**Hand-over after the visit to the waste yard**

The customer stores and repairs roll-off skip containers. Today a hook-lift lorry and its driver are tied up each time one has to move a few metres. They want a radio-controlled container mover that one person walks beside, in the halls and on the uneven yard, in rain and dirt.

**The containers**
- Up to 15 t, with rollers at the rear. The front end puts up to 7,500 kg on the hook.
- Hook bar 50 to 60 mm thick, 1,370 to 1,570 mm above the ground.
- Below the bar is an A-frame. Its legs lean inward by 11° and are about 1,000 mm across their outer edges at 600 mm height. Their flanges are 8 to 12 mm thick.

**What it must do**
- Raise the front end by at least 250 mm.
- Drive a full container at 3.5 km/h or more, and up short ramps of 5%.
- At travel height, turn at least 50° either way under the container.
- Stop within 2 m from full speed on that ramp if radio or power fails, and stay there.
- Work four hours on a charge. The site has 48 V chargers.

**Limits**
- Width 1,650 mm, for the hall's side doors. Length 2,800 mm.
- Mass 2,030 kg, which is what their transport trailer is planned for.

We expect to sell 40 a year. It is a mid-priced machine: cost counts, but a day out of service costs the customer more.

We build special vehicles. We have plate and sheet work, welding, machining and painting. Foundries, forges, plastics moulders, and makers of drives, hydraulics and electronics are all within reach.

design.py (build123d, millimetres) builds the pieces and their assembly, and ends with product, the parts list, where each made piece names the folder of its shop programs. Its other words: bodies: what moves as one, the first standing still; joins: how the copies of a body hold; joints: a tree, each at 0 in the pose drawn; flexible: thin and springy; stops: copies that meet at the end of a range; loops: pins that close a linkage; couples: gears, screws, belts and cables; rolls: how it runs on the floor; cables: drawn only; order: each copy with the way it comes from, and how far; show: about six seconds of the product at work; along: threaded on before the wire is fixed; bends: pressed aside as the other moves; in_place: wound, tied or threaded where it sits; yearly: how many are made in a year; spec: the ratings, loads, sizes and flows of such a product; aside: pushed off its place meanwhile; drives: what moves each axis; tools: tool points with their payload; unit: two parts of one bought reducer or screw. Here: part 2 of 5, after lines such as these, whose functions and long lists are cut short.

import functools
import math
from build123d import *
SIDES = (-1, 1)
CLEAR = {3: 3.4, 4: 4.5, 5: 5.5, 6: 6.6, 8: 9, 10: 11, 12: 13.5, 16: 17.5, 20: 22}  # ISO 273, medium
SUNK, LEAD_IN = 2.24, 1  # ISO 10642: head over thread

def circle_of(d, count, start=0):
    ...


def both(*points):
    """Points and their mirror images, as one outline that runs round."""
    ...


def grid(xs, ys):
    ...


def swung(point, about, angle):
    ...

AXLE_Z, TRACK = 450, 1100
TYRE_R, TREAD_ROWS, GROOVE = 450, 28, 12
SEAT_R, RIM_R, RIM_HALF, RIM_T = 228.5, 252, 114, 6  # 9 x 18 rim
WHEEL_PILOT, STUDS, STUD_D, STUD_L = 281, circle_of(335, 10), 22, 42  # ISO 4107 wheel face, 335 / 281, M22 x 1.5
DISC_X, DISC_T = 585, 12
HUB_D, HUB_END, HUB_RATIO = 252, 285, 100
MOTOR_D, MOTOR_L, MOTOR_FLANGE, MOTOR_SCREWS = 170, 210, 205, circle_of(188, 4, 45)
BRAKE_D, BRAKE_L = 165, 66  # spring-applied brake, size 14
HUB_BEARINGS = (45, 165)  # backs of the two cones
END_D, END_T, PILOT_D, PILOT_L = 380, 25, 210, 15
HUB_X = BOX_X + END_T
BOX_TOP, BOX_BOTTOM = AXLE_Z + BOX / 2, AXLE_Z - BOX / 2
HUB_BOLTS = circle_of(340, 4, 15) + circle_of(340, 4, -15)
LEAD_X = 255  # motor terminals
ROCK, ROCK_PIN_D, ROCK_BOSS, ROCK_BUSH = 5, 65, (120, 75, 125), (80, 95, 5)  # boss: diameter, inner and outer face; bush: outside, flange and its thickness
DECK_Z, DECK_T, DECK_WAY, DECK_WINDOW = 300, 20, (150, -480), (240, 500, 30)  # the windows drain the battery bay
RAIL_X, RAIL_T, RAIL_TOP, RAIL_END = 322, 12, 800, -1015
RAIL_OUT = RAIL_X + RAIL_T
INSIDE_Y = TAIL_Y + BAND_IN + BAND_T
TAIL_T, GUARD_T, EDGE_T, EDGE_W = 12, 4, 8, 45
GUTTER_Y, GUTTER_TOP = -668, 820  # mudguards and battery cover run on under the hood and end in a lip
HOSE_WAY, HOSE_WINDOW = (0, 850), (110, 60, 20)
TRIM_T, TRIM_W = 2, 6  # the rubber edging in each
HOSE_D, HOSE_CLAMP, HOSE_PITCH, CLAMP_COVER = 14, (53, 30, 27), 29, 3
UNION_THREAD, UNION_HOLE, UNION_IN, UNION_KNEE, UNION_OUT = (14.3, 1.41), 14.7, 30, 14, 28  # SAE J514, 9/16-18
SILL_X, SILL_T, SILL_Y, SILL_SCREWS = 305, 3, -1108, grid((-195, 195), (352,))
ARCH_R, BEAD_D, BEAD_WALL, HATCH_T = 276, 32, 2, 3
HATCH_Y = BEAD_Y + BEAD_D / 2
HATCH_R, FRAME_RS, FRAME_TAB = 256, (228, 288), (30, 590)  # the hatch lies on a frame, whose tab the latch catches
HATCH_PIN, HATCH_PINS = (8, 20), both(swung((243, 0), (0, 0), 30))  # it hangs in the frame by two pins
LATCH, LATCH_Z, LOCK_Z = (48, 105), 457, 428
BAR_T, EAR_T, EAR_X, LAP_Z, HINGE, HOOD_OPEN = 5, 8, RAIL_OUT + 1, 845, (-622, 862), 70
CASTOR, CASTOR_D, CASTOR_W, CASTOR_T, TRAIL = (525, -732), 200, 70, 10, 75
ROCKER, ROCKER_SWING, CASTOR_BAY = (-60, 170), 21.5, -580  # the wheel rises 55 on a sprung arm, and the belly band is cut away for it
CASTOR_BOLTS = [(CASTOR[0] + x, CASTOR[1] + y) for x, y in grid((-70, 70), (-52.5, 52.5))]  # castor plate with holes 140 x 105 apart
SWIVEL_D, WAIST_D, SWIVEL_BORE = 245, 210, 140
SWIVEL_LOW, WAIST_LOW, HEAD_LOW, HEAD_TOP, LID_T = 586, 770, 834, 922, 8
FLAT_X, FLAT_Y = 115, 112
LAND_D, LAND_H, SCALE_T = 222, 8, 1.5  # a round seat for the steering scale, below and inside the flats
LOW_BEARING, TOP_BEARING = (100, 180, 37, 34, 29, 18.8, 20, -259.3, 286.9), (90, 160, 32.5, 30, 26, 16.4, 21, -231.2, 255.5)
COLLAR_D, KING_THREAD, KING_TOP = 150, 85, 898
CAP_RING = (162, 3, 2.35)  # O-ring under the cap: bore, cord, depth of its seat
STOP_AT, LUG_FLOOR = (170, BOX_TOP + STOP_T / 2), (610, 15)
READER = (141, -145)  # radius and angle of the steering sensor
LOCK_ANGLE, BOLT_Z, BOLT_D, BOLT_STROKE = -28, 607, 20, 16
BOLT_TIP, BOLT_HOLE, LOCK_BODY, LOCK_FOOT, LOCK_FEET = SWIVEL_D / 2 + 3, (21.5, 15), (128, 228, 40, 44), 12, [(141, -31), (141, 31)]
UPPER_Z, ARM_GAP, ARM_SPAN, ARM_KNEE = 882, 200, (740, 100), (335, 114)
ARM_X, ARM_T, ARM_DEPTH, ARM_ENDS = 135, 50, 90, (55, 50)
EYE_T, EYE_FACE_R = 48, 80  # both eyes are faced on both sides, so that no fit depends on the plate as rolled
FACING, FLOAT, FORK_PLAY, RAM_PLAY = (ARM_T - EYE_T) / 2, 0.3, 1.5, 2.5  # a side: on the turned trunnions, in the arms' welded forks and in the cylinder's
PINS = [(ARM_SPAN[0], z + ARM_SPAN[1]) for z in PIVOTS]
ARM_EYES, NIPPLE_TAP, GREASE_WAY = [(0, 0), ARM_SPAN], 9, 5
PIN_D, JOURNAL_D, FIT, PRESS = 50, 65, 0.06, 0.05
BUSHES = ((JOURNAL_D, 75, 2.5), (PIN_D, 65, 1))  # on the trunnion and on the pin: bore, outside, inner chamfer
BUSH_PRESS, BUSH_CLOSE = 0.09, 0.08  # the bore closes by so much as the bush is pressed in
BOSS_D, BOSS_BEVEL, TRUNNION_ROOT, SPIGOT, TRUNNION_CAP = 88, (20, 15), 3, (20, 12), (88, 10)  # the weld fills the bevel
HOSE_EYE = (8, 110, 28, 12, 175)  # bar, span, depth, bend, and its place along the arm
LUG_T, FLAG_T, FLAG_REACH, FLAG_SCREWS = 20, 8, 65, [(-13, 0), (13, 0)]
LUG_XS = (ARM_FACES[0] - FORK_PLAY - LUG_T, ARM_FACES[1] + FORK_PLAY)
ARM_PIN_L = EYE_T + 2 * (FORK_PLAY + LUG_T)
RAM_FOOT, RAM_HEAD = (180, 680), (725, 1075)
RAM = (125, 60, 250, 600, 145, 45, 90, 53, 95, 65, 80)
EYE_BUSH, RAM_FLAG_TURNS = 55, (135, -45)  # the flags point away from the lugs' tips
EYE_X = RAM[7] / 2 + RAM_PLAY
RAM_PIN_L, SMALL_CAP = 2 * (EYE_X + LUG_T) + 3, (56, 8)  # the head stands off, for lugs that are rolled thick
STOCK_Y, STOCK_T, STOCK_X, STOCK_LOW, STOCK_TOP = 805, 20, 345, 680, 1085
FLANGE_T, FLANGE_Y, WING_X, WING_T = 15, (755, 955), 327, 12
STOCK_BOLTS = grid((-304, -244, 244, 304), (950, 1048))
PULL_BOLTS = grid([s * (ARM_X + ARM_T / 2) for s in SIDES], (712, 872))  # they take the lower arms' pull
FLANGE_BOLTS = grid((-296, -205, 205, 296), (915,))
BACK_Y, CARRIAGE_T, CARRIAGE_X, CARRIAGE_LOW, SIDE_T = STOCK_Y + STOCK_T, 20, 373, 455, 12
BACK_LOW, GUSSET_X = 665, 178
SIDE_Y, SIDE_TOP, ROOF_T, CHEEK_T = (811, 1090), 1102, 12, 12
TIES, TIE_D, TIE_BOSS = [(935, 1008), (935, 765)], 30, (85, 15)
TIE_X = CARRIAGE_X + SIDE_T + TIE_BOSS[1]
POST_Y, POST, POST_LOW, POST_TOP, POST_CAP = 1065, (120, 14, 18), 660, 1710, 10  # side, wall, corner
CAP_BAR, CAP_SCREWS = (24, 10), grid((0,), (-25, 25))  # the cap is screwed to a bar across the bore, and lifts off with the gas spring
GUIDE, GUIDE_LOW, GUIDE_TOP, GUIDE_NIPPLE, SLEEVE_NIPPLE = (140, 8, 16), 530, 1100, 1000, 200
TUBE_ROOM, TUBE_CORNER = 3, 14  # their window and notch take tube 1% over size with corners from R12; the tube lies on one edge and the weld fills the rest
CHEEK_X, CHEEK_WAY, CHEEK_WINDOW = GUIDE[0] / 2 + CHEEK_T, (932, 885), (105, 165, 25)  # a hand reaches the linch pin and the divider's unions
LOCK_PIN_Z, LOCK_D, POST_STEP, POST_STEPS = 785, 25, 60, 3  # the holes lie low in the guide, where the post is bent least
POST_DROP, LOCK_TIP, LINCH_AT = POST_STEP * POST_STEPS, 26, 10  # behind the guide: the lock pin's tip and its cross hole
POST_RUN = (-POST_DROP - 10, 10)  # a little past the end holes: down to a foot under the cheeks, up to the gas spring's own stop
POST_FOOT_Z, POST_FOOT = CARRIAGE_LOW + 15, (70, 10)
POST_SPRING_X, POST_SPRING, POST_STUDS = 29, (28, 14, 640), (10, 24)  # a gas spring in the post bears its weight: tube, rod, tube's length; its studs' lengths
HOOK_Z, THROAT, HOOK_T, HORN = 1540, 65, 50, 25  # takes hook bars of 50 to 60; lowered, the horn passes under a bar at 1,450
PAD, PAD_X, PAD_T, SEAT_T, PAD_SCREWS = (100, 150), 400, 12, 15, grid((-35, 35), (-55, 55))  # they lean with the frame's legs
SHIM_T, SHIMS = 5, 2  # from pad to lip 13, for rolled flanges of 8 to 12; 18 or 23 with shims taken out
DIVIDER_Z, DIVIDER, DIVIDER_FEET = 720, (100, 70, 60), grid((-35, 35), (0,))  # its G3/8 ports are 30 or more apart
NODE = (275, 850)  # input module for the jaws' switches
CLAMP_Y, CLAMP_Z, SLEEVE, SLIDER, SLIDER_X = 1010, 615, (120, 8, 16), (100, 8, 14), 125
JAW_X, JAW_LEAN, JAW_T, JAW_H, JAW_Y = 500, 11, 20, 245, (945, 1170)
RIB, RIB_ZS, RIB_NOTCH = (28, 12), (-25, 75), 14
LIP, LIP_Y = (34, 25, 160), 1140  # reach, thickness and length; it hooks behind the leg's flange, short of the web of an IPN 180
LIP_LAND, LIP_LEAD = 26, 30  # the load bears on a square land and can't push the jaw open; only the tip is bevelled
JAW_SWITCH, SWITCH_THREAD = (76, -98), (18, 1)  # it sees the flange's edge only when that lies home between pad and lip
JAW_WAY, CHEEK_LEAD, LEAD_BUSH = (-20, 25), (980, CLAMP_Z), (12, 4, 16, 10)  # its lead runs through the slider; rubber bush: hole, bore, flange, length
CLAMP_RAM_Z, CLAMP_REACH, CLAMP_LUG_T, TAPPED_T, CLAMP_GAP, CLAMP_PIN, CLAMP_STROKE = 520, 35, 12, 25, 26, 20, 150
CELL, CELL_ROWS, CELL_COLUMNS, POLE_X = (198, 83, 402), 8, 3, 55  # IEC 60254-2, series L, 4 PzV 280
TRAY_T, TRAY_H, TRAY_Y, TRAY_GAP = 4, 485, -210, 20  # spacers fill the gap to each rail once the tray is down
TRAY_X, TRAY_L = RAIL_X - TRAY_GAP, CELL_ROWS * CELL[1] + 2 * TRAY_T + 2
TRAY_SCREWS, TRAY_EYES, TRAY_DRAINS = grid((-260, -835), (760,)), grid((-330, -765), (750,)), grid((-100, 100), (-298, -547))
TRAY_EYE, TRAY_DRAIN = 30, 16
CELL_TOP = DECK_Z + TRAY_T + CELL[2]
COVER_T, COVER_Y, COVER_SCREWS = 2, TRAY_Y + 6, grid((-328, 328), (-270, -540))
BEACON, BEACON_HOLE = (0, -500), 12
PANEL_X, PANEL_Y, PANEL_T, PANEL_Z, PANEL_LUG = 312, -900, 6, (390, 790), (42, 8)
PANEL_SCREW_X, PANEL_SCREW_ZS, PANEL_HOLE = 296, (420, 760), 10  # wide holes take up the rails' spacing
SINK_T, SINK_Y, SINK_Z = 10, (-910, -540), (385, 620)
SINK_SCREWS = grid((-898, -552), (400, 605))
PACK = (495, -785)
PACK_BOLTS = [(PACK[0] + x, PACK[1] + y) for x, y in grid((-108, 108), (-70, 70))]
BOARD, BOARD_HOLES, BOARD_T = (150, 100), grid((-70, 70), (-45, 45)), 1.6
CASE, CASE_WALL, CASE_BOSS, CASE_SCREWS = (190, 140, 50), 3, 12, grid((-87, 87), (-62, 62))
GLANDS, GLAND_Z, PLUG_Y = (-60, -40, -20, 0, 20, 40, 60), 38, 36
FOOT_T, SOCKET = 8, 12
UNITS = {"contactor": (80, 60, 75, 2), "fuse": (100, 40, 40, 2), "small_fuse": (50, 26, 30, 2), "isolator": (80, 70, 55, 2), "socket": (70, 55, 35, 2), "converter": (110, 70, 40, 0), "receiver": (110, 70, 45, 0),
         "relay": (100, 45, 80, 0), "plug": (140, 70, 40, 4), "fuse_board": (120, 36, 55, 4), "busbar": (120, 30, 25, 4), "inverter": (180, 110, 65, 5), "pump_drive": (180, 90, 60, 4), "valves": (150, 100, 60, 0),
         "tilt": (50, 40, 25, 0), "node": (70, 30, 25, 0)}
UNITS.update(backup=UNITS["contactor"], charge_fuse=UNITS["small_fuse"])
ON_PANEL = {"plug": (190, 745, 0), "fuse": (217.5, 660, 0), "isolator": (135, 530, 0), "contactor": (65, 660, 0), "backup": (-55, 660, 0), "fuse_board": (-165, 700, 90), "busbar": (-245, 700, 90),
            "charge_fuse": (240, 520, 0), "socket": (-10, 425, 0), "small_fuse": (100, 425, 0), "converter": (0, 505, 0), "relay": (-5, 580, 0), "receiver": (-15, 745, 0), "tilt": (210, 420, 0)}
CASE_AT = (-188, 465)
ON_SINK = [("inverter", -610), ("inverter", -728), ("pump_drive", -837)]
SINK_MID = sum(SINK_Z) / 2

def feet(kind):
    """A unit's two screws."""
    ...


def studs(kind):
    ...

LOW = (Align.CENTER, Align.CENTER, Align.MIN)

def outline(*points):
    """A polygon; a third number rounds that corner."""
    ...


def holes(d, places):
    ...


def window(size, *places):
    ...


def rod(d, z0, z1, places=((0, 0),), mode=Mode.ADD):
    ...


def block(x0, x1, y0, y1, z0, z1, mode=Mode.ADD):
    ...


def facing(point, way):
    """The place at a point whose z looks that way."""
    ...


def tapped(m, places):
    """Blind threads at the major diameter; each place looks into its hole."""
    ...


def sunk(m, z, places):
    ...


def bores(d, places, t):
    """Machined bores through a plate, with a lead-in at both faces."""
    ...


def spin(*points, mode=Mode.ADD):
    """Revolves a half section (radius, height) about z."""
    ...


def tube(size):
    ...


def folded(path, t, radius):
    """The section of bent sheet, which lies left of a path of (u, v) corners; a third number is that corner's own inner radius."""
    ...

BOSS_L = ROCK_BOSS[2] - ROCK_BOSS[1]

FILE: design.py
def end_cap(size, m):
    d, t = size
    with BuildPart() as cap:
        Cylinder(d / 2, t, align=LOW)
        chamfer(cap.edges().sort_by(Axis.Z)[-1], t / 4)
        sunk(m, t, [(0, 0)])
    return cap.part


def make_trunnion_cap():
    return end_cap(TRUNNION_CAP, 12)


def make_pin_cap():
    return end_cap(SMALL_CAP, 10)


RAM_FLAG_BOLTS = [swung((y + FLAG_REACH, z), (y, z), turn) for (y, z), turn in zip((RAM_FOOT, RAM_HEAD), RAM_FLAG_TURNS)]


def make_foot_lug():
    y, z = RAM_FOOT
    with BuildPart() as lug:
        with BuildSketch():
            add(outline((FLAT_Y, SWIVEL_LOW + 14), (STOP_AT[0] - 22, SWIVEL_LOW + 14), (STOP_AT[0] - 14, SWIVEL_LOW + 3), (y + 22, SWIVEL_LOW + 3, 10), (y + 52, z - 30, 40), (y + 52, z + 35, 40), (FLAT_Y, WAIST_LOW - 4)))
            holes(12, RAM_FLAG_BOLTS[:1])
        extrude(amount=LUG_T)
        bores(RAM[5], [RAM_FOOT], LUG_T)
    return lug.part


def make_lug_floor():
    with BuildPart() as floor:  # it takes the steering stops' knock from both lugs
        extrude(outline(*both((EYE_X, FLAT_Y), (EYE_X, RAM_FOOT[0] + 25))), LUG_FLOOR[1])
    return floor.part


# Lift linkage
ARM_NIPPLES = [(y, z + r) for (y, z), r in zip(ARM_EYES, ARM_ENDS)]


def arm_outline():
    rise, run = Vector(*ARM_KNEE).normalized(), (Vector(*ARM_SPAN) - Vector(*ARM_KNEE)).normalized()
    foot, nose = Vector(rise.Y, -rise.X) * ARM_DEPTH / 2, Vector(run.Y, -run.X) * ARM_DEPTH / 2
    knee = Vector(*ARM_KNEE) + (foot + nose) / (1 + rise.dot(run))
    with BuildSketch() as plate:
        add(folded([tuple(point)[:2] for point in (foot, knee, Vector(*ARM_SPAN) + nose)], ARM_DEPTH, 30))
        for eye, r in zip(ARM_EYES, ARM_ENDS):
            with Locations(eye):
                Circle(r)
        for eye, way in zip(ARM_EYES, (rise, -run)):
            fillet(plate.vertices().sort_by_distance(Vector(*eye) + way * 30)[:2], 30)
    return plate.sketch


def make_arm():
    with BuildPart() as arm:
        extrude(arm_outline(), ARM_T)
        for eye, (_, d, _), at in zip(ARM_EYES, BUSHES, ARM_NIPPLES):
            rod(2 * EYE_FACE_R, 0, FACING, [eye], Mode.SUBTRACT)
            rod(2 * EYE_FACE_R, ARM_T - FACING, ARM_T, [eye], Mode.SUBTRACT)
            bores(d, [(*eye, FACING)], EYE_T)
            with Locations(facing((*at, ARM_T / 2), (0, -1, 0))):
                Cylinder(6 / 2, 2 * NIPPLE_TAP, mode=Mode.SUBTRACT)
                Cylinder(GREASE_WAY / 2, d / 2, align=LOW, mode=Mode.SUBTRACT)
    return arm.part


def make_hose_eye():
    bar, span, deep, bend, _ = HOSE_EYE
    with BuildPart() as eye:
        with BuildLine(Plane.XZ) as path:
            FilletPolyline((-span / 2, 0), (-span / 2, deep), (span / 2, deep), (span / 2, 0), radius=bend)
        with BuildSketch():
            with Locations((-span / 2, 0)):
                Circle(bar / 2)
        sweep(path=path.line)
    return eye.part


def bush(size):
    d, outside, edge = size
    r, bore = (outside + BUSH_PRESS) / 2, (d + BUSH_CLOSE) / 2
    with BuildPart() as part:
        spin((bore + edge, 0), (r - LEAD_IN, 0), (r, LEAD_IN), (r, EYE_T - LEAD_IN), (r - LEAD_IN, EYE_T), (bore + edge, EYE_T), (bore, EYE_T - edge), (bore, edge))
        with Locations(facing((0, 0, EYE_T / 2), (0, 1, 0))):
            Cylinder(GREASE_WAY / 2, outside, align=LOW, mode=Mode.SUBTRACT)
    return part.part


def make_trunnion_bush():
    return bush(BUSHES[0])


def make_bush():
    return bush(BUSHES[1])


def make_arm_pin():
    with BuildPart() as pin:
        Cylinder((PIN_D - FIT) / 2, ARM_PIN_L, align=LOW)
        chamfer(pin.edges().filter_by(GeomType.CIRCLE), LEAD_IN)
        tapped(8, [facing((x, y, ARM_PIN_L), (0, 0, -1)) for x, y in FLAG_SCREWS])
    return pin.part


def make_pin_flag():
    with BuildPart() as flag:
        with BuildSketch():
            add(outline(*both((16, -FLAG_REACH - 16, 13), (34, 0, 60), (30, 32, 22))))
            holes(CLEAR[12], [(0, -FLAG_REACH)])
        extrude(amount=FLAG_T)
        sunk(8, FLAG_T, FLAG_SCREWS)
    return flag.part


RAM_PIN = [((RAM[5] - FIT) / 2 - 1, RAM_PIN_L), ((RAM[5] - FIT) / 2, RAM_PIN_L - 1), ((RAM[5] - FIT) / 2, 0, 0.8), (SMALL_CAP[0] / 2, 0), (SMALL_CAP[0] / 2, 2 - SMALL_CAP[1]), (SMALL_CAP[0] / 2 - 2, -SMALL_CAP[1])]


def make_cylinder_pin():
    with BuildPart() as pin:
        spin((0, RAM_PIN_L), *RAM_PIN, (0, -SMALL_CAP[1]))
        tapped(8, [facing((x, y, RAM_PIN_L), (0, 0, -1)) for x, y in FLAG_SCREWS])
    return pin.part


# Headstock
DIVIDER_SCREWS = [(x, DIVIDER_Z + z) for x, z in DIVIDER_FEET]


def make_headstock():
    waist = LUG_XS[1] + LUG_T + 18
    with BuildPart() as plate:
        with BuildSketch():
            add(outline(*both((waist, STOCK_LOW, 15), (waist, 880, 20), (STOCK_X, 915, 45), (STOCK_X, STOCK_TOP))))
            holes(CLEAR[16], STOCK_BOLTS)
            holes(CLEAR[20], PULL_BOLTS)
            holes(22, DIVIDER_SCREWS)  # for the heads of the divider's screws
            window(HOSE_WINDOW, HOSE_WAY)
        extrude(amount=STOCK_T)
    return plate.part


def make_headstock_flange():
    rear, front = FLANGE_Y
    with BuildPart() as flange:
        with BuildSketch():
            add(outline(*both((STOCK_X, front, 10), (STOCK_X, rear, 10), (75, rear, 10), (75, STOCK_Y + 5, 10))))
            holes(CLEAR[12], FLANGE_BOLTS)
        extrude(amount=FLANGE_T)
    return flange.part


FLAG_BOLTS = [(PINS[0][0], PINS[0][1] - FLAG_REACH), (PINS[1][0], PINS[1][1] + FLAG_REACH)]


def make_arm_lug():
    (y, upper), (_, lower) = PINS
    with BuildPart() as lug:
        with BuildSketch():
            add(outline((STOCK_Y, STOCK_LOW + 15), (y - 55, lower - 52, 45), (y - 55, lower + 40, 40), (y - 28, lower + 70, 20), (y - 28, upper - 70, 20), (y - 55, upper - 40, 40), (y - 55, upper + 28, 45), (STOCK_Y - 15, STOCK_TOP), (STOCK_Y, STOCK_TOP)))
            holes(12, FLAG_BOLTS)
        extrude(amount=LUG_T)
        bores(PIN_D, PINS, LUG_T)
    return lug.part


def make_head_lug():
    y, z = RAM_HEAD
    with BuildPart() as lug:
        with BuildSketch():
            add(outline((STOCK_Y, STOCK_TOP - 135), (STOCK_Y, STOCK_TOP), (y + 22, z + 45, 30), (y - 45, z + 45, 40), (y - 45, z - 30, 40)))
            holes(12, RAM_FLAG_BOLTS[1:])
        extrude(amount=LUG_T)
        bores(RAM[5], [RAM_HEAD], LUG_T)
    return lug.part


def make_wing_gusset():
    with BuildPart() as gusset:
        extrude(outline((STOCK_Y, STOCK_TOP), (FLANGE_Y[0] + 3, STOCK_TOP), (FLANGE_Y[0] + 3, STOCK_TOP - 8), (STOCK_Y - 8, STOCK_TOP - 75), (STOCK_Y, STOCK_TOP - 75)), WING_T)
    return gusset.part


# Carriage
NODE_SCREWS = [(NODE[0] + u, NODE[1] + v) for u, v in feet("node")]


def make_carriage_back():
    with BuildPart() as plate:
        with BuildSketch():
            add(outline(*both((CARRIAGE_X, BACK_LOW), (CARRIAGE_X, STOCK_TOP - ROOF_T))))
            holes(16, STOCK_BOLTS)
            holes(20, PULL_BOLTS)
            holes(CLEAR[8], DIVIDER_SCREWS)
            holes(6, NODE_SCREWS)
            window(HOSE_WINDOW, HOSE_WAY)
        extrude(amount=CARRIAGE_T)
    return plate.part


def make_carriage_side():
    rear, front = SIDE_Y
    with BuildPart() as plate:
        with BuildSketch():
            add(outline((rear, CARRIAGE_LOW - 10, 15), (front, CARRIAGE_LOW - 10, 15), (front, SIDE_TOP, 4), (rear, SIDE_TOP, 25)))
            holes(TIE_D + 0.6, TIES)
            window((SLEEVE[0] + TUBE_ROOM, SLEEVE[0] + TUBE_ROOM, TUBE_CORNER), (CLAMP_Y - TUBE_ROOM / 2, CLAMP_Z - TUBE_ROOM / 2))
            window((72, 88, 12), (CLAMP_Y, CLAMP_RAM_Z + 5))
        extrude(amount=SIDE_T)
    return plate.part


def make_carriage_roof():
    notch = (GUIDE[0] + TUBE_ROOM) / 2
    with BuildPart() as plate:
        with BuildSketch():
            add(outline(*both((CARRIAGE_X, BACK_Y + 10), (CARRIAGE_X, SIDE_Y[1] - 10), (notch, SIDE_Y[1] - 10), (notch, POST_Y - GUIDE[0] / 2, TUBE_CORNER))))
            holes(12, FLANGE_BOLTS)
        extrude(amount=ROOF_T)
    return plate.part


def make_cheek():
    rear, front = BACK_Y + CARRIAGE_T, POST_Y + 40
    with BuildPart() as cheek:
        with BuildSketch():
            add(outline((rear, BACK_LOW + 10), (rear + 92, BACK_LOW - 45, 30), (rear + 92, POST_FOOT_Z, 15), (front, POST_FOOT_Z, 5), (front, STOCK_TOP - ROOF_T), (rear, STOCK_TOP - ROOF_T)))
            holes(TIE_D + 0.6, TIES)
            holes(LEAD_BUSH[0], [CHEEK_LEAD])
            window(CHEEK_WINDOW, CHEEK_WAY)
        extrude(amount=CHEEK_T)
    return cheek.part


def make_post_foot():
    long, t = POST_FOOT
    with BuildPart() as foot:
        with BuildSketch():
            RectangleRounded(2 * CHEEK_X - CHEEK_T, long, 4)
            holes(CLEAR[10], [(POST_SPRING_X, 0)])
        extrude(amount=t)
    return foot.part


def make_sleeve_gusset():
    rear, low, front = BACK_Y + CARRIAGE_T, CLAMP_Z + SLEEVE[0] / 2, CLAMP_Y + 35
    with BuildPart() as gusset:  # it leads the jaws' and the post's pull to the bolts
        with BuildSketch():
            add(outline((rear, low), (front, low), (front, low + 20), (rear + 25, 900), (rear, 900)))
            holes(TIE_D + 2, TIES[1:])
        extrude(amount=CHEEK_T)
    return gusset.part


def cross_holes(d, heights):
    with Locations(*[facing((0, 0, z), (0, 1, 0)) for z in heights]):
        Cylinder(d / 2, 2 * GUIDE[0], mode=Mode.SUBTRACT)


def make_post_guide():
    with BuildPart() as guide:
        extrude(Plane.XY.offset(GUIDE_LOW) * tube(GUIDE), GUIDE_TOP - GUIDE_LOW)
        cross_holes(LOCK_D, [LOCK_PIN_Z])
        with Locations(facing((0, 0, GUIDE_NIPPLE), (0, 1, 0))):
            Cylinder(6 / 2, GUIDE[0], align=LOW, mode=Mode.SUBTRACT)
    return guide.part


SLEEVE_L = TIE_X - CHEEK_X


def make_clamp_sleeve():
    with BuildPart() as sleeve:
        extrude(tube(SLEEVE), SLEEVE_L)
        with Locations(facing((0, 0, SLEEVE_NIPPLE), (1, 0, 0))):
            Cylinder(6 / 2, SLEEVE[0], align=LOW, mode=Mode.SUBTRACT)
    return sleeve.part


def make_tie_boss():
    with BuildPart() as boss:
        Cylinder(TIE_BOSS[0] / 2, TIE_BOSS[1], align=LOW)
        Hole((TIE_D + 0.6) / 2)
    return boss.part


def make_tie_bar():
    with BuildPart() as bar:
        Cylinder(TIE_D / 2, 2 * TIE_X)
        tapped(10, [facing((0, 0, s * TIE_X), (0, 0, -s)) for s in SIDES])
    return bar.part


def pad_plate(t, d):
    with BuildPart() as plate:
        with BuildSketch():
            RectangleRounded(*PAD, 6)
            holes(d, PAD_SCREWS)
        extrude(amount=t)
    return plate.part


def make_pad_seat():
    return pad_plate(SEAT_T, 8)


def make_pad_shim():
    return pad_plate(SHIM_T, CLEAR[8])


def make_contact_pad():
    with BuildPart() as pad:
        with BuildSketch():
            RectangleRounded(*PAD, 6)
        extrude(amount=PAD_T)
        sunk(8, PAD_T, PAD_SCREWS)
    return pad.part


def clamp_lug(d, t):
    with BuildPart() as lug:
        with BuildSketch():
            add(outline((-CLAMP_REACH, -24), (24, -24, 22), (24, 24, 22), (-CLAMP_REACH, 24)))
            holes(d, [(0, 0)])
        extrude(amount=t)
    return lug.part


def make_clamp_lug():
    return clamp_lug(CLAMP_PIN + 0.3, CLAMP_LUG_T)


def make_tapped_lug():
    return clamp_lug(16, TAPPED_T)


# Hook post
LOCK_HOLES = [LOCK_PIN_Z + k * POST_STEP for k in range(POST_STEPS + 1)]


def make_post():
    with BuildPart() as post:
        extrude(Plane.XY.offset(POST_LOW) * tube(POST), POST_TOP - POST_LOW)
        cross_holes(LOCK_D, LOCK_HOLES)
    return post.part


def make_post_cap():
    with BuildPart() as cap:
        with BuildSketch():
            RectangleRounded(POST[0] - 8, POST[0] - 8, POST[2] - 4)
            holes(10, [(POST_SPRING_X, 0)])
        extrude(amount=POST_CAP)
        sunk(8, POST_CAP, CAP_SCREWS)
    return cap.part


def make_cap_bar():
    wide, t = CAP_BAR
    with BuildPart() as bar:
        with BuildSketch():
            Rectangle(wide, POST[0] - 2 * POST[1] - 2)  # it lies against one wall, and the weld fills the gap to the other
            holes(8, [(x, y - 1) for x, y in CAP_SCREWS])
        extrude(amount=t)
    return bar.part


def make_hook():
    with BuildPart() as hook:
        r = THROAT / 2
        extrude(outline((0, -190), (15, -190), (THROAT + 48, -55, 60), (THROAT + 42, HORN, 10), (THROAT + 18, HORN, 8), (THROAT + 8, HORN - 18), (THROAT + 8, -r, r - 1), (8, -r, r - 1), (8, 30), (0, 30)), HOOK_T)
    return hook.part


# Clamps
def make_slider():
    with BuildPart() as slider:
        extrude(tube(SLIDER), JAW_X - SLIDER_X + SLIDER[0])
        split(bisect_by=Plane((0, 0, JAW_X - SLIDER_X), z_dir=(math.sin(math.radians(JAW_LEAN)), 0, math.cos(math.radians(JAW_LEAN)))), keep=Keep.BOTTOM)
    return slider.part


JAW_W = JAW_Y[1] - JAW_Y[0]


def make_jaw():
    with BuildPart() as jaw:
        with BuildSketch():
            RectangleRounded(JAW_W, JAW_H, 8)
            holes(SWITCH_THREAD[0], [JAW_SWITCH])
            holes(LEAD_BUSH[0], [JAW_WAY])
        extrude(amount=JAW_T)
    return jaw.part


def lip_outline():
    reach, _, long = LIP
    return outline(*both((long / 2, 0), (long / 2 - 12, reach, 6)))


def make_jaw_lip():
    with BuildPart() as lip:
        extrude(lip_outline(), LIP[1])
        split(bisect_by=Plane((0, LIP_LAND, 0), z_dir=(0, *swung((0, 1), (0, 0), LIP_LEAD))))
    return lip.part


def make_jaw_rib():
    with BuildPart() as rib:
        with BuildSketch():
            add(outline(*both((JAW_W / 2 - 8, 0), (JAW_W / 2 - 20, RIB[0], 6))))
            holes(RIB_NOTCH, [(0, 0)])  # for the switch's lead
        extrude(amount=RIB[1])
    return rib.part


# Battery bay and electrics
TRAY_PATH = both((-TRAY_X, DECK_Z + TRAY_H), (-TRAY_X, DECK_Z))


def make_battery_tray():
    with BuildPart() as tray:
        extrude(Plane.XZ.offset(-TRAY_Y) * folded(TRAY_PATH, TRAY_T, TRAY_T), TRAY_L)
        with Locations(*[facing((0, y, z), (1, 0, 0)) for y, z in TRAY_SCREWS]):
            Cylinder(CLEAR[8] / 2, 4 * TRAY_X, mode=Mode.SUBTRACT)
        with Locations(*[facing((0, y, z), (1, 0, 0)) for y, z in TRAY_EYES]):
            Cylinder(TRAY_EYE / 2, 4 * TRAY_X, mode=Mode.SUBTRACT)  # lifting eyes
        rod(TRAY_DRAIN, DECK_Z, DECK_Z + TRAY_T, TRAY_DRAINS, Mode.SUBTRACT)
    return tray.part


def make_tray_end():
    with BuildPart() as end:
        extrude(outline(*both((TRAY_X - TRAY_T, DECK_Z + TRAY_T, TRAY_T), (TRAY_X - TRAY_T, DECK_Z + TRAY_H), (TRAY_X - 20, DECK_Z + TRAY_H, 6), (TRAY_X - 60, CELL_TOP + 5, 20))), TRAY_T)
    return end.part


def make_tray_spacer():
    with BuildPart() as spacer:
        with BuildSketch():
            SlotOverall(70, 40, rotation=90)
            holes(CLEAR[8], [(0, 0)])
        extrude(amount=TRAY_GAP)
    return spacer.part


COVER_PATH = [(GUTTER_Y, GUTTER_TOP), (GUTTER_Y, RAIL_TOP), (COVER_Y, RAIL_TOP), (COVER_Y, BOX_TOP + 30)]
COVER_X, APRON_X, COVER_WINGS = RAIL_OUT - 0.5, RAIL_X - 3, (HINGE[0] + 22, COVER_Y - 12)
BEACON_SCREWS = [(BEACON[0] + s * 44, BEACON[1]) for s in SIDES]


def make_battery_cover():
    with BuildPart() as cover:
        extrude(Plane.YZ * folded(COVER_PATH, COVER_T, COVER_T), APRON_X, both=True)
        for s in SIDES:
            block(s * APRON_X, s * COVER_X, *COVER_WINGS, RAIL_TOP, RAIL_TOP + COVER_T)
        rod(CLEAR[6], RAIL_TOP, RAIL_TOP + COVER_T, COVER_SCREWS, Mode.SUBTRACT)
        rod(CLEAR[4], RAIL_TOP, RAIL_TOP + COVER_T, BEACON_SCREWS, Mode.SUBTRACT)
        rod(BEACON_HOLE, RAIL_TOP, RAIL_TOP + COVER_T, [BEACON], Mode.SUBTRACT)
    return cover.part


CASE_FEET = [(s * (CASE[0] / 2 + 9), 0) for s in SIDES]
PANEL_TAPS = [swung((x + u, z + v), (x, z), turn) for kind, (x, z, turn) in ON_PANEL.items() for u, v in feet(kind)] + [(CASE_AT[0] + u, CASE_AT[1] + v) for u, v in CASE_FEET]
PANEL_SCREWS = grid((-PANEL_SCREW_X, PANEL_SCREW_X), PANEL_SCREW_ZS)


def make_switch_panel():
    with BuildPart() as panel:
        with BuildSketch():
            add(outline(*both(*[(PANEL_X, z, 8) for z in PANEL_Z])))
            holes(PANEL_HOLE, PANEL_SCREWS)
            holes(6, PANEL_TAPS)
        extrude(amount=PANEL_T)
    return panel.part


def make_panel_lug():
    wide, t = PANEL_LUG
    (low, high), (first, last), ear, web = PANEL_Z, PANEL_SCREW_ZS, RAIL_X - wide, RAIL_X - wide / 2
    with BuildPart() as lug:
        with BuildSketch():  # between its ears it is cut back from the tips of the units' screws
            add(outline((RAIL_X, low), (RAIL_X, high), (ear, high, 8), (ear, last - 20, 8), (web, last - 20, 8), (web, first + 20, 8), (ear, first + 20, 8), (ear, low, 8)))
            holes(8, grid((PANEL_SCREW_X,), PANEL_SCREW_ZS))
        extrude(amount=t)
    return lug.part

SINK_TAPS = [(y + v, SINK_MID + u) for kind, y in ON_SINK for u, v in feet(kind)]


def make_inverter_plate():
    with BuildPart() as plate:
        with BuildSketch():
            add(outline(*[(y, z, 8) for y, z in ((SINK_Y[0], SINK_Z[0]), (SINK_Y[1], SINK_Z[0]), (SINK_Y[1], SINK_Z[1]), (SINK_Y[0], SINK_Z[1]))]))
            holes(CLEAR[6], SINK_SCREWS)
            holes(6, SINK_TAPS)
        extrude(amount=SINK_T)
    return plate.part


def make_vehicle_board():
    with BuildPart() as board:
        with BuildSketch():
            Rectangle(*BOARD)
            holes(3.2, BOARD_HOLES)
        extrude(amount=BOARD_T)
    return board.part


# Bought: wheels, drives and bearings
def make_tyre():
    pitch = 2 * math.pi * (TYRE_R - 10) / TREAD_ROWS
    u = (pitch - GROOVE) / 2
    side = [(SEAT_R, 86), (SEAT_R, RIM_HALF), (RIM_R + 1, RIM_HALF), (268, 131, 20), (335, 143, 120), (382, 134), (385, 137), (390, 133), (400, 131), (403, 134), (408, 130), (422, 128), (434, 56)]
    room = [(262, 104), (335, 122), (396, 104), (408, 50)]
    flipped = lambda points: [(p[0], -p[1], *p[2:]) for p in points[::-1]]
    with BuildPart() as envelope:
        spin((412, 127), (441, 124), (TYRE_R, 72), (TYRE_R, -72), (441, -124), (412, -127))
    with BuildPart() as row:
        extrude(Plane.YZ.offset(405) * outline(*both((4, -66), (u, -20), (u, 20), (4, 66))), 50)
        for s in SIDES:
            extrude(Rot(0, 0, 180 / TREAD_ROWS) * (Plane.YZ.offset(405) * outline(*both((4, s * 37), (u, s * 83), (u, s * 135)))), 50)
        add(envelope.part, mode=Mode.INTERSECT)
    with BuildPart() as tyre:
        spin(*side, *flipped(side), *flipped(room)[::-1], *room[::-1])
        with PolarLocations(0, TREAD_ROWS):
            add(row.part)
    return tyre.part


def make_rim():
    well, z0 = 208, DISC_X - TRACK / 2
    outer = [(RIM_R, RIM_HALF + 14), (RIM_R, RIM_HALF), (SEAT_R, RIM_HALF), (SEAT_R, 78), (well, 62, 8)]
    inner = [(well - RIM_T, 65, 10), (SEAT_R - RIM_T, 81, 6), (SEAT_R - RIM_T, RIM_HALF + RIM_T, 8), (RIM_R - 5, RIM_HALF + RIM_T, 4), (RIM_R - 5, RIM_HALF + 14)]
    flipped = lambda points: [(p[0], -p[1], *p[2:]) for p in points[::-1]]
    with BuildPart() as rim:
        spin(*outer, *flipped(outer), *flipped(inner), *inner)
        spin((WHEEL_PILOT / 2 + 0.1, z0), (well - 3, z0), (well - 3, z0 + DISC_T), (WHEEL_PILOT / 2 + 0.1, z0 + DISC_T))
        rod(STUD_D + 4, z0, z0 + DISC_T, STUDS, Mode.SUBTRACT)
        rod(8, 70, RIM_HALF + 32, circle_of(2 * well + 6, 1, 198))  # valve
    return rim.part


PLANETS = [(180, 208, 78), (213, 231, 86), (236, 250, 86)]  # from, to and diameter of the three stages' planets, which are drawn with the spindle
RING_R, SUN_D, WHEEL_FACE = 105, 30, DISC_X - HUB_X


def make_hub_spindle():
    inner, outer = HUB_BEARINGS
    with BuildPart() as spindle:
        spin((30, -PILOT_L), (PILOT_D / 2 - 1, -PILOT_L), (PILOT_D / 2 - 0.03, 1 - PILOT_L), (PILOT_D / 2 - 0.03, 0), (END_D / 2, 0), (END_D / 2, 25), (110, 25), (110, 38), (61, 38), (61, inner), (50, inner), (50, outer), (61, outer), (61, outer + 8),
             (85, outer + 8), (85, outer + 13), (20, outer + 13), (20, 50), (30, 50))
        rod(20, outer + 10, PLANETS[-1][1], circle_of(120, 3))
        for z0, z1, d in PLANETS:
            rod(d, z0, z1, circle_of(120, 3))
        rod(16, 0, 25, HUB_BOLTS, Mode.SUBTRACT)
        rod(8, -PILOT_L, 5, MOTOR_SCREWS, Mode.SUBTRACT)
        rod(110.04, -PILOT_L, 5 - PILOT_L, mode=Mode.SUBTRACT)
    return spindle.part


def make_hub_housing():
    inner, outer = HUB_BEARINGS[0] + LOW_BEARING[2], HUB_BEARINGS[1] - LOW_BEARING[2]
    r = HUB_D / 2
    with BuildPart() as hub:
        spin((110.5, 28), (r, 28), (r, WHEEL_FACE - 20, 10), (187, WHEEL_FACE - 20), (187, WHEEL_FACE), (WHEEL_PILOT / 2, WHEEL_FACE), (WHEEL_PILOT / 2, WHEEL_FACE + 14), (r, WHEEL_FACE + 20), (r, 244), (r - 2, 245), (r, 246), (r, 258, 4),
             (100, 258), (96, 276, 5), (66, 278), (62, HUB_END - 4), (42, HUB_END - 4), (40, HUB_END), (0, HUB_END), (0, 254), (RING_R, 254), (RING_R, 168), (90, 168), (90, outer), (80, outer), (80, inner), (90, inner), (90, 42), (110.5, 42))
        rod(STUD_D, WHEEL_FACE, WHEEL_FACE + STUD_L, STUDS)
        rod(16, 258, 267, circle_of(226, 12))  # the cover's screws
        rod(8, 262, 267, circle_of(226, 12), Mode.SUBTRACT)
        rod(24, 270, 283, circle_of(158, 2, 50))  # oil plugs
    return hub.part


def make_sun_shaft():
    with BuildPart() as sun:
        spin((12.5, -8), (24, -8), (24, 45), (SUN_D / 2, 48), (SUN_D / 2, 253.5), (0, 253.5), (0, 33.1), (12.5, 33.1))
        block(-4, 4, 0, 15.8, -8, 33.1, Mode.SUBTRACT)  # DIN 6885 keyway 8 x 7
    return sun.part


def make_motor_case():
    r = MOTOR_D / 2
    with BuildPart() as case:
        spin((13, 4), (55, 4), (55, 0), (MOTOR_FLANGE / 2, 0), (MOTOR_FLANGE / 2, -12), (r, -12), (r, -MOTOR_L, 5), (13, -MOTOR_L), (13, 18 - MOTOR_L), (70, 18 - MOTOR_L), (70, 45 - MOTOR_L), (50.5, 45 - MOTOR_L), (50.5, -45), (70, -45), (70, -18), (13, -18))
        rod(CLEAR[8], -12, 0, MOTOR_SCREWS, Mode.SUBTRACT)
        z = LEAD_X - HUB_X + PILOT_L
        block(-36, 36, r - 12, r + 5, z - 20, z + 20)
        with Locations(*[facing((x, r + 5, z), (0, 1, 0)) for x in (-24, 0, 24)]):
            Cylinder(4, 9, align=LOW)
    return case.part


def make_motor_rotor():
    with BuildPart() as rotor:
        spin((0, 48), (12.48, 48), (12.48, -18.5), (18, -18.5), (18, -45), (50, -45), (50, 45 - MOTOR_L), (18, 45 - MOTOR_L), (18, 18.5 - MOTOR_L), (12.48, 18.5 - MOTOR_L), (12.48, -MOTOR_L - BRAKE_L - 18), (0, -MOTOR_L - BRAKE_L - 18))
        block(-3.98, 3.98, 0, 15.5, 12, 44)
    return rotor.part


def make_brake_body():
    r = BRAKE_D / 2
    with BuildPart() as body:
        spin((20, 0), (r, 0), (r, -9), (20, -9))
        spin((20, -19.2), (r, -19.2), (r, -BRAKE_L, 2), (20, -BRAKE_L))
        rod(13, -9, -20, circle_of(145, 3, 30))
        rod(13, -BRAKE_L, -BRAKE_L - 6, circle_of(112, 2))  # release screws, for towing
    return body.part


def make_brake_disc():
    with BuildPart() as disc:
        spin((12.48, -9.1), (64, -9.1), (64, -19.1), (19, -19.1), (19, -34), (12.48, -34))
    return disc.part


def make_encoder_ring():
    with BuildPart() as ring:
        spin(*[(r, -BRAKE_L - z) for r, z in ((12.48, 4), (32, 4), (32, 14), (20, 14), (20, 18), (12.48, 18))])
    return ring.part


def make_encoder_reader():
    with BuildPart() as reader:
        block(-17.5, 17.5, 32.5, 58, -BRAKE_L - 16, -BRAKE_L)
    return reader.part


def make_rock_bush():
    outside, flange, t = ROCK_BUSH
    bore = ROCK_PIN_D / 2 + 0.02
    with BuildPart() as part:
        spin((bore + LEAD_IN, -t), (flange / 2, -t), (flange / 2, 0), (outside / 2, 0), (outside / 2, BOSS_L - LEAD_IN), (outside / 2 - LEAD_IN, BOSS_L), (bore + LEAD_IN, BOSS_L), (bore, BOSS_L - LEAD_IN), (bore, LEAD_IN - t))
    return part.part


def cup(size):
    _, od, _, _, wide, _, _, apex, _ = size
    slope = math.tan(math.radians(16))
    with BuildPart() as ring:
        spin((0.1 - apex * slope, 0), (od / 2, 0, 2.5), (od / 2, wide), (0.1 + (wide - apex) * slope, wide))
    return ring.part


def cone(size):
    bore, _, top, wide, _, roller, count, apex, far = size
    lean, half = 14.13, math.radians(16 - 14.13)
    slope, long = math.tan(math.radians(lean) - half), 0.68 * wide
    low, high = top - 0.87 * wide, top - 0.19 * wide
    r_low, r_high = (low - apex) * slope + 0.3, (high - apex) * slope + 0.3
    with BuildPart() as ring:
        spin((bore / 2, top - wide), (r_low + 0.12 * roller, top - wide), (r_low + 0.12 * roller, low), (r_low, low), (r_high, high), (r_high + 0.35 * roller, high), (r_high + 0.35 * roller, top), (bore / 2, top, 2.5))
        with Locations(*[Rot(0, 0, 360 * k / count) * Pos(0, 0, apex) * Rot(0, lean, 0) * Pos(0, 0, far) for k in range(count)]):
            Cone((far - long / 2) * math.tan(half), (far + long / 2) * math.tan(half), long)
    return ring.part


def make_lock_nut():
    with BuildPart() as nut:
        spin((KING_THREAD / 2, 0), (55, 0), (55, 11), (50, 16), (KING_THREAD / 2, 16))
        with PolarLocations(55, 4):
            Box(7, 8, 32, mode=Mode.SUBTRACT)
    return nut.part


def make_swivel_seal():
    with BuildPart() as seal:
        spin((COLLAR_D / 2, 0), (LOW_BEARING[1] / 2, 0), (LOW_BEARING[1] / 2, 13), (87, 13), (87, 3), (79, 3), (79, 11), (COLLAR_D / 2, 11))
    return seal.part


def make_steering_scale():
    with BuildPart() as scale:
        rod(LAND_D + 0.1 + 2 * SCALE_T, 0, LAND_H - 2)
        rod(LAND_D + 0.1, 0, LAND_H - 2, mode=Mode.SUBTRACT)
    return scale.part


def make_steering_reader():
    with BuildPart() as reader:
        block(SWIVEL_D / 2 + 2.5 - READER[0], 12, -10, 10, 0, 20)
        block(LAND_D / 2 + SCALE_T + 1 - READER[0], 0, -6, 6, 4, SWIVEL_LOW + LAND_H - 1.5 - BOX_TOP)
        block(-9, 9, -26, 26, 0, 6)
        rod(CLEAR[6], 0, 6, [(0, -18), (0, 18)], Mode.SUBTRACT)
    return reader.part


def bump_stop(size, m):
    d, high, stud_l = size
    with BuildPart() as buffer:
        Cylinder(d / 2, high, align=LOW)
        fillet(buffer.edges().sort_by(Axis.Z)[-1], 3)
        rod(m, -stud_l, 0)
    return buffer.part


def make_castor_plate():
    with BuildPart() as plate:
        with BuildSketch():
            RectangleRounded(175, 140, 10)
            holes(CLEAR[10], [(x - CASTOR[0], y - CASTOR[1]) for x, y in CASTOR_BOLTS])
        extrude(amount=-CASTOR_T)
        spin((0, -CASTOR_T), (48, -CASTOR_T), (48, -18), (15, -18), (15, -26.1), (22, -26.1), (22, -32), (0, -32))
    return plate.part


ROCKER_AT, WHEEL_AT = (ROCKER[0], ROCKER[1] - DECK_Z + DECK_T), (TRAIL, CASTOR_D / 2 - DECK_Z + DECK_T)


def make_castor_fork():
    y, z = ROCKER_AT
    with BuildPart() as fork:
        rod(96, -18.1, -32)
        block(-55, 55, -45, 20, -20, -32)
        rod(30.1, -18, -26, mode=Mode.SUBTRACT)
        rod(44.2, -26, -32, mode=Mode.SUBTRACT)
        for s in SIDES:
            extrude(Plane.YZ.offset(s * (CASTOR_W / 2 + 16)) * outline((-45, -26), (20, -26), (y + 26, z - 26, 24), (y - 30, z - 26, 24)), 4, both=True)
        with Locations(facing((0, y, z), (1, 0, 0))):
            Cylinder(12.45, CASTOR_W + 46)
    return fork.part


def make_castor_rocker():
    with BuildPart() as rocker:
        with BuildSketch(*[Plane.YZ.offset(s * (CASTOR_W / 2 + 7)) for s in SIDES]):
            SlotCenterPoint(tuple((Vector(ROCKER_AT) + Vector(WHEEL_AT)) / 2)[:2], WHEEL_AT, 48)
        extrude(amount=4, both=True)
        with Locations(facing((0, *WHEEL_AT), (1, 0, 0))):
            Cylinder(12.45, CASTOR_W + 30)
        with Locations(facing((0, *ROCKER_AT), (1, 0, 0))):
            Cylinder(34, CASTOR_W + 8)  # holds the preloaded rubber torsion spring and its stops
            Cylinder(12.5, CASTOR_W + 30, mode=Mode.SUBTRACT)
    return rocker.part


def make_castor_wheel():
    r, w = CASTOR_D / 2, CASTOR_W / 2
    with BuildPart() as wheel:
        spin((12.5, -w - 2.5), (32, -w - 2.5), (35, -12), (r - 30, -12), (r - 26, -w), (r, -w, 8), (r, w, 8), (r - 26, w), (r - 30, 12), (35, 12), (32, w + 2.5), (12.5, w + 2.5))
    return wheel.part


# Bought: hydraulics. The lift cylinder lies along z from its rear pin, which runs along x; its ports face +y.
RAM_PORTS = (RAM[8] + 8, RAM[8] + RAM[9] + RAM[2] - 8)


def ram_eye(z, way):
    """An eye for a bush, with a thread for its nipple."""
    across, wide = RAM[6:8]
    with Locations(facing((0, 0, z), (1, 0, 0))):
        Cylinder(across / 2, wide)
    block(-wide / 2, wide / 2, -0.4 * across, 0.4 * across, z, z + way * 0.8 * across)
    with Locations(facing((0, 0, z), (1, 0, 0))):
        Cylinder(EYE_BUSH / 2, wide, mode=Mode.SUBTRACT)
    with Locations(facing((0, 0, z), (0, -way, 0))):
        Cylinder(6 / 2, across, align=LOW, mode=Mode.SUBTRACT)


def make_eye_bush():
    with BuildPart() as part:
        Cylinder(EYE_BUSH / 2, RAM[7])
        Hole(RAM[5] / 2 + 0.02)
        with Locations(facing((0, 0, 0), (0, 1, 0))):
            Cylinder(GREASE_WAY / 2, EYE_BUSH, align=LOW, mode=Mode.SUBTRACT)
    return part.part


def make_lift_barrel():
    bore, stem, stroke, _, outside, _, across, _, base, piston, gland = RAM
    r, room = outside / 2, base + piston + stroke
    with BuildPart() as barrel:
        spin((0, 0.8 * across), (r - 2, 0.8 * across), (r, 0.8 * across + 2), (r, room + gland - 14), (r - 4, room + gland - 12), (r - 4, room + gland), (stem / 2 + 0.05, room + gland), (stem / 2 + 0.05, room), (bore / 2, room), (bore / 2, base), (0, base))
        ram_eye(0, 1)
        with Locations(*[facing((0, bore / 2 + 1, z), (0, 1, 0)) for z in RAM_PORTS]):
            Cylinder(11, r - bore / 2 + 8, align=LOW)
        block(-35, 35, r - 4, r + 32, base - 5, base + 75)  # load-holding valve
    return barrel.part


def make_lift_pipe():
    r, low, high = RAM[4] / 2 + 26, RAM[8] + 75, RAM_PORTS[1]
    with BuildPart() as pipe:
        rod(12, low, high, [(0, r - 7)])
        block(-11, 11, r - 17, r + 4, high - 11, high + 11)
        rod(20, low, low + 14, [(0, r - 7)])
    return pipe.part


def make_lift_rod():
    bore, stem, _, closed, _, _, across, _, base, piston, _ = RAM
    with BuildPart() as part:
        rod(bore - 0.1, base, base + piston)
        rod(stem, base, closed - 0.75 * across)
        ram_eye(closed, -1)
    return part.part


def bolt_rod(d, x0, x1, mode=Mode.ADD):
    with Locations(facing((x0, 0, BOLT_Z - BOX_TOP), (1, 0, 0))):
        Cylinder(d / 2, x1 - x0, align=LOW, mode=mode)


def make_steering_lock_body():
    near, far, wide, high = LOCK_BODY
    with BuildPart() as body:
        block(near, far, -wide / 2, wide / 2, 0, high)
        block(near, near + 26, -43, 43, 0, LOCK_FOOT)
        block(far - 36, far - 6, -wide / 2 - 12, 0, 4, 20)  # switch for both ends of the stroke
        rod(CLEAR[12], 0, LOCK_FOOT, LOCK_FEET, Mode.SUBTRACT)
        bolt_rod(BOLT_D + 0.06, near, near + 40, Mode.SUBTRACT)
        bolt_rod(28.06, near + 40, near + 52 + BOLT_STROKE, Mode.SUBTRACT)
    return body.part


def make_steering_lock_bolt():
    piston = LOCK_BODY[0] + 40 + BOLT_STROKE
    with BuildPart() as bolt:
        bolt_rod(BOLT_D, BOLT_TIP, piston)
        chamfer(bolt.edges().sort_by(Axis.X)[0], 2)
        bolt_rod(28, piston, piston + 12)
    return bolt.part


def make_power_pack():
    with BuildPart() as pack:
        with BuildSketch():
            RectangleRounded(240, 210, 20)
            holes(CLEAR[8], [(x - PACK[0], y - PACK[1]) for x, y in PACK_BOLTS])
        extrude(amount=8)
        with BuildSketch(Plane.XY.offset(8)):
            RectangleRounded(190, 210, 20)  # tank, with the pump and its filter inside
        extrude(amount=197)
        block(-65, 65, -65, 65, 205, 265)  # manifold with the relief valve
        rod(36, 205, 240, [(70, -82)])  # filler and breather
        spin((0, 265), (62, 265), (62, 465, 8), (0, 465))
        rod(10, 465, 480, both((30, 0)))
    return pack.part


def unit(kind, knob=0, coils=0, sockets=(), pilot=False):
    """A boxed unit with two feet and a row of terminal studs."""
    long, wide, high, count = UNITS[kind]
    with BuildPart() as part:
        with BuildSketch():
            RectangleRounded(long + 34, min(wide, 24), 4)
            holes(CLEAR[6], feet(kind))
        extrude(amount=FOOT_T)
        with BuildSketch():
            RectangleRounded(long, wide, 5)
        extrude(amount=high)
        if count:
            rod(10, high, high + 14, studs(kind))
        for s in sockets:  # keyed signal sockets
            block(long / 2, long / 2 + SOCKET, s * 13, s * 40, 5, 50)
        if pilot:  # the plug of a switch that is worked from inside
            block(0, 24, wide / 2, wide / 2 + SOCKET, 10, 30)
        if knob:
            rod(20, high, high + 25)
            block(-6, 6, -knob / 2, knob / 2, high + 20, high + 45)
        if coils:
            rod(36, high, high + 55, grid((-50, 0, 50), (-24, 24))[:coils])
    return part.part


def make_flow_divider():
    with BuildPart() as divider:
        Box(*DIVIDER, align=LOW)
        tapped(8, [facing((x, y, 0), (0, 0, 1)) for x, y in DIVIDER_FEET])
    return divider.part


def make_cell():
    long, wide, high = CELL
    with BuildPart() as cell:
        with BuildSketch():
            RectangleRounded(long - 0.4, wide - 0.4, 5)
        extrude(amount=high)
        chamfer(cell.edges().group_by(Axis.Z)[0], 4)
        rod(26, high, high + 14, both((POLE_X, 0)))
        rod(10, high, high + 14, both((POLE_X, 0)), Mode.SUBTRACT)
        rod(30, high, high + 22)  # vent plug
    return cell.part


def cell_link(span):
    with BuildPart() as link:
        with BuildSketch():
            SlotCenterToCenter(span, 26)
        extrude(amount=10)
        rod(18, 10, 16, both((span / 2, 0)))  # insulated pole screws
        rod(10, -12, 0, both((span / 2, 0)))
    return link.part


def make_control_case():
    long, wide, high = CASE
    with BuildPart() as case:
        with BuildSketch():
            RectangleRounded(long + 34, 24, 4)
            holes(CLEAR[6], CASE_FEET)
        extrude(amount=FOOT_T)
        Box(long, wide, high, align=LOW)
        block(CASE_WALL - long / 2, long / 2 - CASE_WALL, CASE_WALL - wide / 2, wide / 2 - CASE_WALL, CASE_WALL, high, Mode.SUBTRACT)
        rod(12, 1, high, CASE_SCREWS)
        rod(4, high - 14, high, CASE_SCREWS, Mode.SUBTRACT)
        rod(7, 1, CASE_BOSS, BOARD_HOLES)
        rod(3, 4, CASE_BOSS, BOARD_HOLES, Mode.SUBTRACT)
        with Locations(*[facing((x, wide / 2 - CASE_WALL, GLAND_Z), (0, 1, 0)) for x in GLANDS]):
            Cylinder(8, 14, align=LOW)
            Cylinder(4.5, 14, align=LOW, mode=Mode.SUBTRACT)
    return case.part


def make_control_lid():
    with BuildPart() as lid:
        with BuildSketch():
            Rectangle(*CASE[:2])
            holes(CLEAR[4], CASE_SCREWS)
        extrude(amount=CASE_WALL)
    return lid.part


def make_beacon():
    with BuildPart() as beacon:
        spin((0, 0), (52, 0), (52, 4), (36, 4), (36, 16), (33, 16), (31, 42, 12), (0, 42))
        rod(22, 0, 3, mode=Mode.SUBTRACT)  # room for the lead's grommet
        rod(CLEAR[4], 0, 4, [(x - BEACON[0], 0) for x, _ in BEACON_SCREWS], Mode.SUBTRACT)
    return beacon.part


def make_hatch_pin():
    d, long = HATCH_PIN
    with BuildPart() as pin:
        spin((0, 0), (d / 2, 0), (d / 2, LEAD_IN - long), (d / 2 - LEAD_IN, -long), (0, -long))
    return pin.part


def make_latch_case():
    with BuildPart() as case:
        with BuildSketch():
            RectangleRounded(*LATCH, 18)
        extrude(amount=4)
        with BuildSketch(Plane.XY.offset(4)):
            with Locations((0, 15)):
                RectangleRounded(30, 56, 12)  # finger recess
        extrude(amount=-3.5, mode=Mode.SUBTRACT)
        with BuildSketch():
            RectangleRounded(LATCH[0] - 10.4, LATCH[1] - 10.4, 12)
        extrude(amount=-9)
        with Locations(*both((LATCH[0] / 2 - 5.2, 0, -HATCH_T - 3))):
            Box(1.4, 30, 6)  # spring barbs
        rod(19, -9, 4, [(0, LOCK_Z - LATCH_Z)], Mode.SUBTRACT)
    return case.part


CAM_BACK = HATCH_Y - HATCH_T - (INSIDE_Y + TAIL_T + SILL_T + 0.3)


def make_latch_barrel():
    with BuildPart() as barrel:
        spin((0, CAM_BACK), (9.45, CAM_BACK), (9.45, 4.1), (12, 4.1), (12, 6), (0, 6))
        block(-4, 4, -4, 4, CAM_BACK, CAM_BACK - 4)
        block(-1, 1, -5, 5, 0, 6, Mode.SUBTRACT)
    return barrel.part


def make_latch_cam():
    top = FRAME_TAB[1] + 14 - LOCK_Z
    with BuildPart() as cam:  # one end catches behind the sill, the other behind the frame's tab
        extrude(Plane.XY.offset(CAM_BACK - 4) * outline(*both((11, top + 10, 8), (11, -68, 8))), 4)
        block(-4, 4, -4, 4, CAM_BACK, CAM_BACK - 4, Mode.SUBTRACT)
        rod(14, CAM_BACK, -2 * HATCH_T - 0.2, [(0, top)])
    return cam.part


def make_lock_pin():
    r, end = LOCK_D / 2 - 0.1, -GUIDE[0] - LOCK_TIP
    with BuildPart() as pin:
        spin((0, end), (r - 2, end), (r, end + 4), (r, 0), (18, 0), (18, 8), (7, 8), (7, 30), (0, 30))
        with Locations(facing((0, 0, 30), (1, 0, 0))):
            Cylinder(8, 80)
        with Locations(facing((0, 0, -GUIDE[0] - LINCH_AT), (0, 1, 0))):
            Cylinder(LINCH_PIN_D / 2 + 0.25, 2 * LOCK_D, mode=Mode.SUBTRACT)
    return pin.part


def make_post_spring_tube():
    d, stem, long = POST_SPRING
    with BuildPart() as case:
        rod(d, -long, 0)
        rod(d - 3, 20 - long, -8, mode=Mode.SUBTRACT)
        rod(stem + 0.2, -long, -8, mode=Mode.SUBTRACT)
        rod(10, 0, POST_STUDS[0])
    return case.part


def make_post_spring_rod():
    d, stem, long = POST_SPRING
    piston = POST_TOP + POST_RUN[1] - long + 20 - POST_FOOT_Z
    with BuildPart() as part:
        rod(stem, 0, piston)
        rod(d - 3.2, piston, piston + 10)
        rod(10, -POST_STUDS[1], 0)
        for s in SIDES:  # spanner flats, in the open below the guide
            block(s * 6, s * stem, -stem, stem, 8, 22, Mode.SUBTRACT)
    return part.part


def make_jaw_switch():
    with BuildPart() as switch:
        rod(SWITCH_THREAD[0], 0.5, JAW_T + 12)
        extrude(Plane.XY.offset(JAW_T) * hexagon(16), 4)  # its lock nut
    return switch.part


def make_lead_bush():
    hole, bore, flange, long = LEAD_BUSH
    with BuildPart() as part:
        spin((bore / 2, -long), (hole / 2, -long), (hole / 2, 0), (flange / 2, 0), (flange / 2, 2), (bore / 2, 2))
    return part.part


HOSE_SEATS, CLAMP_H = grid((-HOSE_PITCH / 2, HOSE_PITCH / 2), (HOSE_CLAMP[2] / 2, 1.5 * HOSE_CLAMP[2])), 2 * HOSE_CLAMP[2] + CLAMP_COVER


def make_hose_clamp():
    long, wide, _ = HOSE_CLAMP
    with BuildPart() as clamp:
        with BuildSketch():
            RectangleRounded(long, wide, 3)
            holes(CLEAR[8], [(0, 0)])
        extrude(amount=CLAMP_H)
        with Locations(*[facing((u, 0, v), (0, 1, 0)) for u, v in HOSE_SEATS]):
            Cylinder(HOSE_D / 2, wide, mode=Mode.SUBTRACT)
    return clamp.part


def edging(size, t):
    """Rubber channel round a window, in a wall from z = 0 to t."""
    grown = lambda by: [size[0] + 2 * by, size[1] + 2 * by, size[2] + by]
    with BuildPart() as trim:
        with BuildSketch(Plane.XY.offset(-TRIM_T), Plane.XY.offset(t)):
            RectangleRounded(*grown(TRIM_W - TRIM_T))
        extrude(amount=TRIM_T)
        with BuildSketch():
            RectangleRounded(*size)
        extrude(amount=t)
        with BuildSketch():
            RectangleRounded(*grown(-TRIM_T))
        extrude(amount=t + TRIM_T, both=True, mode=Mode.SUBTRACT)
    return trim.part


def make_cap_ring():
    with BuildPart() as ring:
        Torus((CAP_RING[0] + CAP_RING[1]) / 2, CAP_RING[1] / 2)
    return ring.part


UNION_LEG = Location((0, 0, UNION_KNEE), (45, 0, 0))


def make_bulkhead_union():
    d = UNION_THREAD[0]
    with BuildPart() as union:
        rod(d, -UNION_IN, UNION_KNEE)
        extrude(hexagon(12), 7)
        with Locations(UNION_LEG):
            Sphere(d / 2 + 1)
            Cylinder(d / 2, UNION_OUT, align=LOW)
    return union.part


def make_bulkhead_nut():
    with BuildPart() as part:
        extrude(hexagon(12), 7)
        Hole(UNION_THREAD[0] / 2)
    return part.part


# Bought: grease nipple
GREASE_NIPPLE_D = 6  # thread, major diameter
GREASE_NIPPLE_DEEP = 5.5  # length of the thread
GREASE_NIPPLE_AF = 7  # hexagon, across flats
GREASE_NIPPLE_BODY = 3  # height of the hexagon
GREASE_NIPPLE_ANGLE = 0  # the head's lean from the thread's axis
GREASE_NIPPLE_Z = 3  # height at which the head's axis leaves the thread's
GREASE_NIPPLE_OUT = 0  # along the head's axis to its foot
GREASE_NIPPLE_HEAD = 6.5  # diameter of the head's bead, which the coupler grips


def make_grease_nipple_nipple():
    lean = math.radians(GREASE_NIPPLE_ANGLE)
    along = (math.sin(lean), 0, math.cos(lean))
    with BuildPart() as nipple:
        Cylinder(GREASE_NIPPLE_D / 2, GREASE_NIPPLE_DEEP, align=(Align.CENTER, Align.CENTER, Align.MAX))
        chamfer(nipple.edges().group_by(Axis.Z)[0], 0.6)
        with BuildSketch():
            RegularPolygon(GREASE_NIPPLE_AF / 2, 6, major_radius=False, rotation=30)  # a flat faces +x
        extrude(amount=GREASE_NIPPLE_BODY)
        with BuildSketch(Plane(origin=(0, 0, GREASE_NIPPLE_Z), x_dir=(along[2], 0, -along[0]), z_dir=(0, -1, 0))):  # half the head
            f = GREASE_NIPPLE_OUT
            Polygon((0, 0), (3, 0), (3, f), (2.45, f + 1.4), (2.45, f + 2.8), (GREASE_NIPPLE_HEAD / 2, f + 3.8), (GREASE_NIPPLE_HEAD / 2, f + 4.9), (1.6, f + 7.5), (0, f + 7.5), align=None)
        revolve(axis=Axis((0, 0, GREASE_NIPPLE_Z), along))
        with Locations(Plane(origin=(0, 0, GREASE_NIPPLE_Z), x_dir=(along[2], 0, -along[0]), z_dir=along).offset(GREASE_NIPPLE_OUT + 7.5)):
            Cylinder(1, 1, mode=Mode.SUBTRACT)
            with Locations((0, 0, -0.9)):
                Sphere(0.9)  # the ball that closes it
        with Locations((0, 0, -GREASE_NIPPLE_DEEP)):
            Cylinder(1.25, GREASE_NIPPLE_DEEP + GREASE_NIPPLE_Z, align=(Align.CENTER, Align.CENTER, Align.MIN), mode=Mode.SUBTRACT)
    return nipple.part


# Bought: clamp cylinder
HYDRAULIC_CYLINDER_BORE = 40  # bore
HYDRAULIC_CYLINDER_ROD = 25  # rod diameter
HYDRAULIC_CYLINDER_CLOSED = 325  # from pin to pin, closed
HYDRAULIC_CYLINDER_TUBE = 50  # tube's outside diameter
HYDRAULIC_CYLINDER_PIN = 20  # pin diameter
HYDRAULIC_CYLINDER_EYE = 40  # eye's or fork's outside diameter
HYDRAULIC_CYLINDER_EYE_W = 25  # width of the eye or fork, along the pin
HYDRAULIC_CYLINDER_SLOT = 0  # gap in the fork (0 = an eye)
HYDRAULIC_CYLINDER_NECK = 24.0  # from a pin to the shoulder behind it
HYDRAULIC_CYLINDER_BASE = 18  # thickness of the base
HYDRAULIC_CYLINDER_PISTON = 32  # length of the piston
HYDRAULIC_CYLINDER_GLAND = 65.0  # length of the gland that guides the rod
HYDRAULIC_CYLINDER_PORT = 13.2  # port thread's outside diameter
